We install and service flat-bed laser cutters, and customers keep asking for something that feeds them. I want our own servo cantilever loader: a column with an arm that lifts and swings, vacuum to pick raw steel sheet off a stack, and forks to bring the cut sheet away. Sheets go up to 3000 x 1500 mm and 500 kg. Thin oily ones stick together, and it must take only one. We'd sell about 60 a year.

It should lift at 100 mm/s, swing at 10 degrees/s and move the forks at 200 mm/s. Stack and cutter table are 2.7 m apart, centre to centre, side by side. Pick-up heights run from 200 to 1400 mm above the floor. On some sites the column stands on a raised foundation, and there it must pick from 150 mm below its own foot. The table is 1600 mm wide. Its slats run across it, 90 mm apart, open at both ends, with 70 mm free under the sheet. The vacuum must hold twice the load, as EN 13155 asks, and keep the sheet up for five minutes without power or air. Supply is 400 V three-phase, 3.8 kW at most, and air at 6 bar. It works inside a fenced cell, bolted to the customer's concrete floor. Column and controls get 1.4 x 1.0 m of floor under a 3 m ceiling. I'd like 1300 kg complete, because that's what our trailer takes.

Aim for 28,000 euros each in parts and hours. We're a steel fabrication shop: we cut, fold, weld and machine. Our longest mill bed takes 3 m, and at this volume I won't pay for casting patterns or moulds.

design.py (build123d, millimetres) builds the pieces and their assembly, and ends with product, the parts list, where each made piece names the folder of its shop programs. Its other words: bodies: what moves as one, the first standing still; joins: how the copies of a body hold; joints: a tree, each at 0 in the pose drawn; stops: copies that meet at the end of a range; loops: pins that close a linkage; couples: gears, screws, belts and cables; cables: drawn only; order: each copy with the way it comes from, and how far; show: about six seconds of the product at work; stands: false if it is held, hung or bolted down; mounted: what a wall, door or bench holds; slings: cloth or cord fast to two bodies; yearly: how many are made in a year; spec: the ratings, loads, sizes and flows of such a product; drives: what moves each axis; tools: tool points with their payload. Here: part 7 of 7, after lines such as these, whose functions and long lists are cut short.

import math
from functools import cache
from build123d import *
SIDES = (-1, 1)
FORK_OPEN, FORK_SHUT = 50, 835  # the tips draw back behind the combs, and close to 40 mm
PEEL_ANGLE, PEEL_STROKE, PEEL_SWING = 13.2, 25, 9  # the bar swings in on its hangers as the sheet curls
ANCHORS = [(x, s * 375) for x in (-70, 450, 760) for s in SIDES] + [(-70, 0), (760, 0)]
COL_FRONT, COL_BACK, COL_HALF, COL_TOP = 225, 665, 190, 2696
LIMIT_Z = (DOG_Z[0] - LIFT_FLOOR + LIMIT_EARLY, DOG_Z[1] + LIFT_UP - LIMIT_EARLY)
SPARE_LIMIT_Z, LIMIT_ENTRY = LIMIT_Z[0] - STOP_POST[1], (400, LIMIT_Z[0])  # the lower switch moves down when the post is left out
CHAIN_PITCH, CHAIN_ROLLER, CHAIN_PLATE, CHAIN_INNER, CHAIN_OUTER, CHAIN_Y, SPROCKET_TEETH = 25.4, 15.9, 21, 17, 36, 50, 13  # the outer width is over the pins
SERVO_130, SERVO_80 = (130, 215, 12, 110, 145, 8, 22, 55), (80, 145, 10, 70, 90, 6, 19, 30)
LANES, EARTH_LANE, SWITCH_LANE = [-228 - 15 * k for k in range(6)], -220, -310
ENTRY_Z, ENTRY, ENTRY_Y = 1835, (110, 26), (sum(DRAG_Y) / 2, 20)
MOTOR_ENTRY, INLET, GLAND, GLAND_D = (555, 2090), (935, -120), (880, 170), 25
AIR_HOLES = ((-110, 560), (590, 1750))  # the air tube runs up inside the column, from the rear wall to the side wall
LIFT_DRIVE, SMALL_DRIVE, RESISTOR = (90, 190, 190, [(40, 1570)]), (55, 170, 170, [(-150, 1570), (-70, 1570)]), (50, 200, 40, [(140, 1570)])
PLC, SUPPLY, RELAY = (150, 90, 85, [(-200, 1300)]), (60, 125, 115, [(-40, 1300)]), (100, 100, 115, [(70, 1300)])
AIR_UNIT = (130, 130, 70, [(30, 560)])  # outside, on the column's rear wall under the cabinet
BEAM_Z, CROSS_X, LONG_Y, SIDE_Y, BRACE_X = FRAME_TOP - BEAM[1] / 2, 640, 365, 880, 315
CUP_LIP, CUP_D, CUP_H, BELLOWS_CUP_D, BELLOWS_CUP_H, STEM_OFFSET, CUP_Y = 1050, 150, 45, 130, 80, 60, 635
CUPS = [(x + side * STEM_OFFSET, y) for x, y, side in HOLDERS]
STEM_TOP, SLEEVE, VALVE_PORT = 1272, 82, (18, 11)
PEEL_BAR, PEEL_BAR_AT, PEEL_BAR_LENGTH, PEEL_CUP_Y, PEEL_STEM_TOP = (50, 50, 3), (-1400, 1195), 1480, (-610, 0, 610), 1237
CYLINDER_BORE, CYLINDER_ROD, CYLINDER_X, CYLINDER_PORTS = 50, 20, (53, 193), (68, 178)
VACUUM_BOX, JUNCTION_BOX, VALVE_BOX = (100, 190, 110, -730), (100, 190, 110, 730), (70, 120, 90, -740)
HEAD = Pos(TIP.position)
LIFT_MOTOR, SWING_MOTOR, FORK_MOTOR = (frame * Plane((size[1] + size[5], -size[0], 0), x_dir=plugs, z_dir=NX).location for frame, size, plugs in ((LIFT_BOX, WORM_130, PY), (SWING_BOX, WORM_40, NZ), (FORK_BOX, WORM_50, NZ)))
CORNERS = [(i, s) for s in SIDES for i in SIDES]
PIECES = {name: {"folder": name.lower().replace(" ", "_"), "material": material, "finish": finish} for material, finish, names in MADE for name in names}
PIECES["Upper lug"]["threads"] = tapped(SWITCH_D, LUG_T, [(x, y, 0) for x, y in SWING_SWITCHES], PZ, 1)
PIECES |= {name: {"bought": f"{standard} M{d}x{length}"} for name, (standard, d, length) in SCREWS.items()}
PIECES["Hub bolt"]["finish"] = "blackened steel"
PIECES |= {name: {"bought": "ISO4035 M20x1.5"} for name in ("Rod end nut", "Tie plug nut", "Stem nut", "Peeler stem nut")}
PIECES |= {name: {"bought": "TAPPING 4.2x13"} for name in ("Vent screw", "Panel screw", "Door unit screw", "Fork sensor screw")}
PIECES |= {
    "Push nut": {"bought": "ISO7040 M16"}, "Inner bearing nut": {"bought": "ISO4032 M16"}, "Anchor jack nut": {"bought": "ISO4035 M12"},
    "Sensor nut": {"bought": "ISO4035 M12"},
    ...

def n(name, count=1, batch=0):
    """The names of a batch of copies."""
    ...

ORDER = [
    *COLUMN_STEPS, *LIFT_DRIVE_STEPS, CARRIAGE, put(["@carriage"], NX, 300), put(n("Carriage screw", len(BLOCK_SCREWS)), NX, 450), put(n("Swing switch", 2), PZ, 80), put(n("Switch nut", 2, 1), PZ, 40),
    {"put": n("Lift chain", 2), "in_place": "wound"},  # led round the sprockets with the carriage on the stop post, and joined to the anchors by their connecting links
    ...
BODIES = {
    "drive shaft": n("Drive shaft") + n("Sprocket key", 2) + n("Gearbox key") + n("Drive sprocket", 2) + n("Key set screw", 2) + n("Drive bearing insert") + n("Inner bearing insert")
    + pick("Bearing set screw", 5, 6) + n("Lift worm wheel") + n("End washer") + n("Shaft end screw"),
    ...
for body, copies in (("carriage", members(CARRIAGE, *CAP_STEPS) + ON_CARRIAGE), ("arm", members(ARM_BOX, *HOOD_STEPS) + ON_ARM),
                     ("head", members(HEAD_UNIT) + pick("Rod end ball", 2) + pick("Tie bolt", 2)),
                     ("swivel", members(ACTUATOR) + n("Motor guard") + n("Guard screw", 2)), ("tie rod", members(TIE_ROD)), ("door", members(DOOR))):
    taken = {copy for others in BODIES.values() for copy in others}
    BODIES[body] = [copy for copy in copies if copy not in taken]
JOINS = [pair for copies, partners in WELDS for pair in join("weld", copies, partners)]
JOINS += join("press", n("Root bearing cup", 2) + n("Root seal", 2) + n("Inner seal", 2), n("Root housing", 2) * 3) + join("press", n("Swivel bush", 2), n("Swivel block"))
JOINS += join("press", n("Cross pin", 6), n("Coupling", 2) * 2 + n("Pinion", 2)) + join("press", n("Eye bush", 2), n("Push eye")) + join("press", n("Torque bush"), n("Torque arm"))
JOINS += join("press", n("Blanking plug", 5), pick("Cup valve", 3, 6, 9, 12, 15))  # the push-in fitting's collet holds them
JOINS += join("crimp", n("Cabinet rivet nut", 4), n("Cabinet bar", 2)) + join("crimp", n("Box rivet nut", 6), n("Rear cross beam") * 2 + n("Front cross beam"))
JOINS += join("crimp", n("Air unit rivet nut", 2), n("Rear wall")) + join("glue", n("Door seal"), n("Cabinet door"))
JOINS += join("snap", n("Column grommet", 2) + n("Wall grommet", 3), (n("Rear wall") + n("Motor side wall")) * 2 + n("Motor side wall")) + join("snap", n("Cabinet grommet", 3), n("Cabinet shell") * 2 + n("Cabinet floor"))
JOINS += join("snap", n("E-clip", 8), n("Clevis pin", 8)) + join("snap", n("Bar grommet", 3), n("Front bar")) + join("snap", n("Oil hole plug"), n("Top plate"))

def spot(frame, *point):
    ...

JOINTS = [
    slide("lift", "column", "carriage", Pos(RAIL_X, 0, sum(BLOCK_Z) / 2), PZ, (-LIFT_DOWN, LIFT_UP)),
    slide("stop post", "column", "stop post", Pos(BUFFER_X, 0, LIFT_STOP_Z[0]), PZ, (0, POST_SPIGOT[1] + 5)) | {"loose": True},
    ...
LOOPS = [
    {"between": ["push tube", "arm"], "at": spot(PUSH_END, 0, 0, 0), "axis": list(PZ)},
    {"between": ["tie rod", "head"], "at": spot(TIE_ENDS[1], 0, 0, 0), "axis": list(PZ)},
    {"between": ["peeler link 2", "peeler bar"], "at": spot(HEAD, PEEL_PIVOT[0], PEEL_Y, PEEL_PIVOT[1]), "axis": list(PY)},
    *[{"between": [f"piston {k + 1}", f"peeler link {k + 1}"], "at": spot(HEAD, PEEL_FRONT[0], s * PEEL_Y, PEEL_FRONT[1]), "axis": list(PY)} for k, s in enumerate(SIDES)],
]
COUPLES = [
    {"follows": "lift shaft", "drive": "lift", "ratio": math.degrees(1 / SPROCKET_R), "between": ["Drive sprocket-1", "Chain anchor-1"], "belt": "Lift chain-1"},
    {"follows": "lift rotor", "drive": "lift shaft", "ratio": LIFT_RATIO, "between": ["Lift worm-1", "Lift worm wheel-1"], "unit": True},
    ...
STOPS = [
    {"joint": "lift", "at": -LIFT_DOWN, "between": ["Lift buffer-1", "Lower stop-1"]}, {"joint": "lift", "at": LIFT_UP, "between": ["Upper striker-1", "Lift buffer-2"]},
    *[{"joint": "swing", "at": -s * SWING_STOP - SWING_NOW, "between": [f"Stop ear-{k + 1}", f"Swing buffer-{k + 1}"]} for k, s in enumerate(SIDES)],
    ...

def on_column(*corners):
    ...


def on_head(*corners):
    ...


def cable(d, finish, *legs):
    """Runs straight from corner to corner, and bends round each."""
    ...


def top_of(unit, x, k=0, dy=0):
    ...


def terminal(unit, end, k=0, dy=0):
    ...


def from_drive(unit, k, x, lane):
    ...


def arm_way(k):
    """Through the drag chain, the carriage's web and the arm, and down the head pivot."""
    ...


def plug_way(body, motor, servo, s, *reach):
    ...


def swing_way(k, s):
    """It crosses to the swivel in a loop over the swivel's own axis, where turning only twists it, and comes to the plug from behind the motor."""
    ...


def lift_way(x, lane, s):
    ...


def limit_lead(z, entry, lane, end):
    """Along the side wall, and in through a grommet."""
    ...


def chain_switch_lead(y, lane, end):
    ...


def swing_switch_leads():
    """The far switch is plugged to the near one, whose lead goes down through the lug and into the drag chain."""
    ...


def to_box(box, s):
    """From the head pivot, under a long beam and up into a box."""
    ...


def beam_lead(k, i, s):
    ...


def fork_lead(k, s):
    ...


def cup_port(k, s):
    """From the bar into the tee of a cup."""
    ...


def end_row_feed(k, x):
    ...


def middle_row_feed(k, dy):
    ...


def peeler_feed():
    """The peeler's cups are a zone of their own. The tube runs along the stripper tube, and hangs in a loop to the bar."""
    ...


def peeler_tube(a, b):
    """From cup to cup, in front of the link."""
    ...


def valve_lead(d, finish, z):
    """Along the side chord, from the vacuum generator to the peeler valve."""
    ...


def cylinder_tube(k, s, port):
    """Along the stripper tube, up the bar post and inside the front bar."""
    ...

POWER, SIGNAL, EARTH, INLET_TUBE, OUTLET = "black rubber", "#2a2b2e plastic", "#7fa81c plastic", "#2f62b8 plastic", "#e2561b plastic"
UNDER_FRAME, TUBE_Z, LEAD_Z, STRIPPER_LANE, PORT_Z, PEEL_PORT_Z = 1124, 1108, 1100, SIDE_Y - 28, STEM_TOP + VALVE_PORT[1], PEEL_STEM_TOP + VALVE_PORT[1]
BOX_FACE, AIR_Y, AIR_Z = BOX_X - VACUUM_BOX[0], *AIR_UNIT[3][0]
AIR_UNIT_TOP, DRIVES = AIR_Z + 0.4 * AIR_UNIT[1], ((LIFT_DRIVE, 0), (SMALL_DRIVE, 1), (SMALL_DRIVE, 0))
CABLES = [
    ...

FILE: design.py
    cable(4, SIGNAL, on_column(terminal(RELAY, -1, dy=-24), (INLET[0], *terminal(RELAY, -1, dy=-24)[1:]), (*INLET, 1100), (*INLET, AIR_UNIT_TOP), (800, AIR_Y, AIR_UNIT_TOP), (COL_BACK + AIR_UNIT[2] - 6, AIR_Y, AIR_UNIT_TOP))),
    # Column and carriage
    cable(12, POWER, lift_way(800, 25, -1)), cable(6, SIGNAL, lift_way(830, 50, 1)), *swing_switch_leads(),
    limit_lead(LIMIT_Z[0], LIMIT_ENTRY, -12, terminal(PLC, 1, dy=12)), limit_lead(LIMIT_Z[1], (MOTOR_ENTRY[0] - 42, MOTOR_ENTRY[1]), -22, terminal(PLC, 1)),
    *[chain_switch_lead(s * CHAIN_Y, 5 + 4 * s, terminal(PLC, 1, dy=-18 + 6 * s)) for s in SIDES],
    # To the swing motor
    cable(9, POWER, from_drive(SMALL_DRIVE, 0, 850, LANES[4]), swing_way(4, 1)),
    cable(6, SIGNAL, from_drive(SMALL_DRIVE, 0, 870, LANES[5]), swing_way(5, -1)),
    # To the head
    cable(10, INLET_TUBE, on_column((710, AIR_Y - AIR_UNIT[0] / 2, AIR_Z), (710, *AIR_HOLES[0]), (AIR_HOLES[1][0], *AIR_HOLES[0]), (AIR_HOLES[1][0], AIR_HOLES[0][0], AIR_HOLES[1][1]),
                                    (AIR_HOLES[1][0], LANES[0], AIR_HOLES[1][1]), (AIR_HOLES[1][0], LANES[0], ENTRY_Z)), arm_way(0), to_box(VACUUM_BOX, -1)),
    cable(8, SIGNAL, on_column(top_of(PLC, 785, dy=LANES[1] - PLC[3][0][0]), (785, LANES[1], ENTRY_Z)), arm_way(1),
          to_box(JUNCTION_BOX, 1)),
    *[cable(d, finish, from_drive(SMALL_DRIVE, 1, 770 + 20 * k, LANES[k]), arm_way(k), on_head((x, y, UNDER_FRAME), (x, y, 1395)), plug_way("head", FORK_MOTOR, SERVO_80, s, x - 62, 0))
      for d, finish, k, s, x, y in ((9, POWER, 2, -1, 115, -440), (6, SIGNAL, 3, 1, 100, -425))],
    # On the head
    valve_lead(8, INLET_TUBE, BEAM_Z + 20), valve_lead(5, SIGNAL, BEAM_Z + 30),
    cable(6, SIGNAL, on_head(*[(605, s * 655, z) for s, z in ((1, BEAM_Z - JUNCTION_BOX[2] / 2), (1, 1118), (-1, 1118), (-1, BEAM_Z - VACUUM_BOX[2] / 2))])),
    *[beam_lead(k, i, s) for k, (i, s) in enumerate(CORNERS)], *[fork_lead(4 + k, s) for k, s in enumerate(SIDES)],
    end_row_feed(0, 530), end_row_feed(3, 590), middle_row_feed(6, 75), middle_row_feed(9, 50),
    *[cable(8, OUTLET, on_head(*cup_port(k, 1)[::-1], *cup_port(k + 1, -1))) for k in range(len(CUPS)) if k % 3 < 2],
    peeler_feed(), *[peeler_tube(a, b) for a, b in zip(PEEL_CUP_Y, PEEL_CUP_Y[1:])],
    *[cylinder_tube(k, s, port) for k, (port, s) in enumerate((port, s) for port in CYLINDER_PORTS[::-1] for s in SIDES[::-1])],
]

product = {
    "name": "Servo cantilever vacuum sheet loader with unloading forks",
    "yearly": 60,
    "pieces": PIECES,
    "bodies": {"column": n("Base plate"), **BODIES},
    "joins": JOINS,
    "joints": JOINTS,
    "stops": STOPS,
    "loops": LOOPS,
    "couples": COUPLES,
    "slings": [[copy, "column", "carriage"] for copy in ("Upper bellows-1", "Lower bellows-1", "Drag chain-1")],  # the drag chain rolls on its links
    "drives": [
        {"joint": "lift", "by": ["Lift motor stator-1", "Lift motor rotor-1"], "rated": 14400, "peak": 28800, "speed": 100, "brake": True},  # 15 N m x 80 x 0.64 on a radius of 53 mm
        {"joint": "swing", "by": ["Motor stator-1", "Motor rotor-1"], "rated": 1700, "peak": 5100, "speed": 10, "brake": True},  # 1.9 N m x 5 x 0.8 x 0.9 on a lead of 10 mm, at a lever of 406 to 546 mm
        {"joint": "forks", "by": ["Motor stator-2", "Motor rotor-2"], "rated": 1840, "peak": 3700, "speed": 200, "brake": True},  # 1.9 N m x 50 x 0.62 on a radius of 32 mm
        {"joint": "peel", "by": ["Cylinder barrel-1", "Cylinder rod-1"], "rated": 190, "peak": 190, "speed": 30, "brake": False},  # both cylinders pull, at 0.6 MPa and a lever of 97 mm; one is named
    ],
    "tools": [{"on": "Suction cup-8", "at": spot(HEAD, 0, 0, CUP_LIP), "payload_kg": 500}],
    # Rails: 400 V three-phase, 16 A, from the mains (5 x 2.5 mm2, with earth to the terminals' bar) through the main switch and the breaker, then through
    #   two contactors in series to the three servo drives; 24 V, 10 A, from the power supply, which hangs before the contactors; air at 0.6 MPa from the service unit.
    # Earth: a wire of 6 mm2 from the bar to a stud each on panel, door, cabinet, column and carriage; the motors, with gearboxes and head, by the earth core of their cables.
    # Lift motor, 9 A, 27 A peak: lift servo drive with its braking resistor, cable 12 mm (4 x 2.5 + 2 x 1 mm2); encoder cable 6 mm.
    # Swing and fork motors, 1.6 A, 4.8 A peak: one servo drive each, cable 9 mm (4 x 0.75 + 2 x 0.5 mm2) and encoder cable 6 mm, through the drag chain.
    # Drives' controls, 24 V, 3 x 0.5 A: a lead of 4 mm each from the terminals.
    # Brakes, 24 V, 0.9 + 2 x 0.4 A: through two safety contacts in series to each drive's brake output, and by the pair in its motor cable; they close without current.
    # Stop button, in series with the gates of the cell's fence, which is not part of the product and ends on the terminals: two channels to the safety relay. It opens at once
    #   both safe-torque-off inputs of every drive (two contacts) and the brakes' supply (two), by one lead of 6 mm to each drive; both contactors (two, 0.2 A each) and
    #   the dump valve (one, 0.1 A). Its signal contact tells the PLC. It closes again only by the reset button, in series with both contactors' mirror contacts.
    #   The check valves keep the vacuum.
    # PLC, 0.4 A: EtherCAT to the drives; touch screen, 0.35 A; two lift limit switches, cables 4 mm, and two slack chain switches, 5 mm; two swing limit switches, which
    #   also give the swing its reference, cable 4 mm through the drag chain; fan, 0.35 A, from the terminals.
    # Head, 0.6 A: cable 8 mm from the PLC to the junction box, and from there to four beam sensors, two fork sensors, the vacuum generator and the peeler valve.
    # Air: blue tubes to the generator, the peeler valve and the cylinders; orange tubes from the generator's first zone to four rows of three cups, and from its second to the peeler's.
    "cables": CABLES,  # drawn as their ways, without ties and lugs
    "order": ORDER,
    "show": [
        {"move": {"lift": -550}, "seconds": 1.2}, {"move": {"peel": PEEL_ANGLE, "peeler bar": PEEL_SWING}, "seconds": 0.5}, {"move": {"lift": 400, "peel": 0, "peeler bar": 0}, "seconds": 1.4},
        {"move": {"swing": 36}, "seconds": 1.3}, {"move": {"forks": FORK_SHUT}, "seconds": 1}, {"move": {"swing": -30, "lift": 0}, "seconds": 1.8}, {"move": {"forks": -FORK_OPEN}, "seconds": 1},
    ],
    "stands": False,
    "mounted": n("Base plate") + n("Floor anchor", len(ANCHORS)),
    "spec": {
        "grams": 1300000,
        "volts": 400, "watts": 3800,
        "flows": [{"of": "air", "bar": 0.6, "in": spot(HEAD, CUPS[5][0], CUPS[5][1] - VALVE_PORT[0] + 2, PORT_Z), "out": spot(HEAD, *CUPS[5], CUP_LIP + 5), "bore": 4}],
    },
}
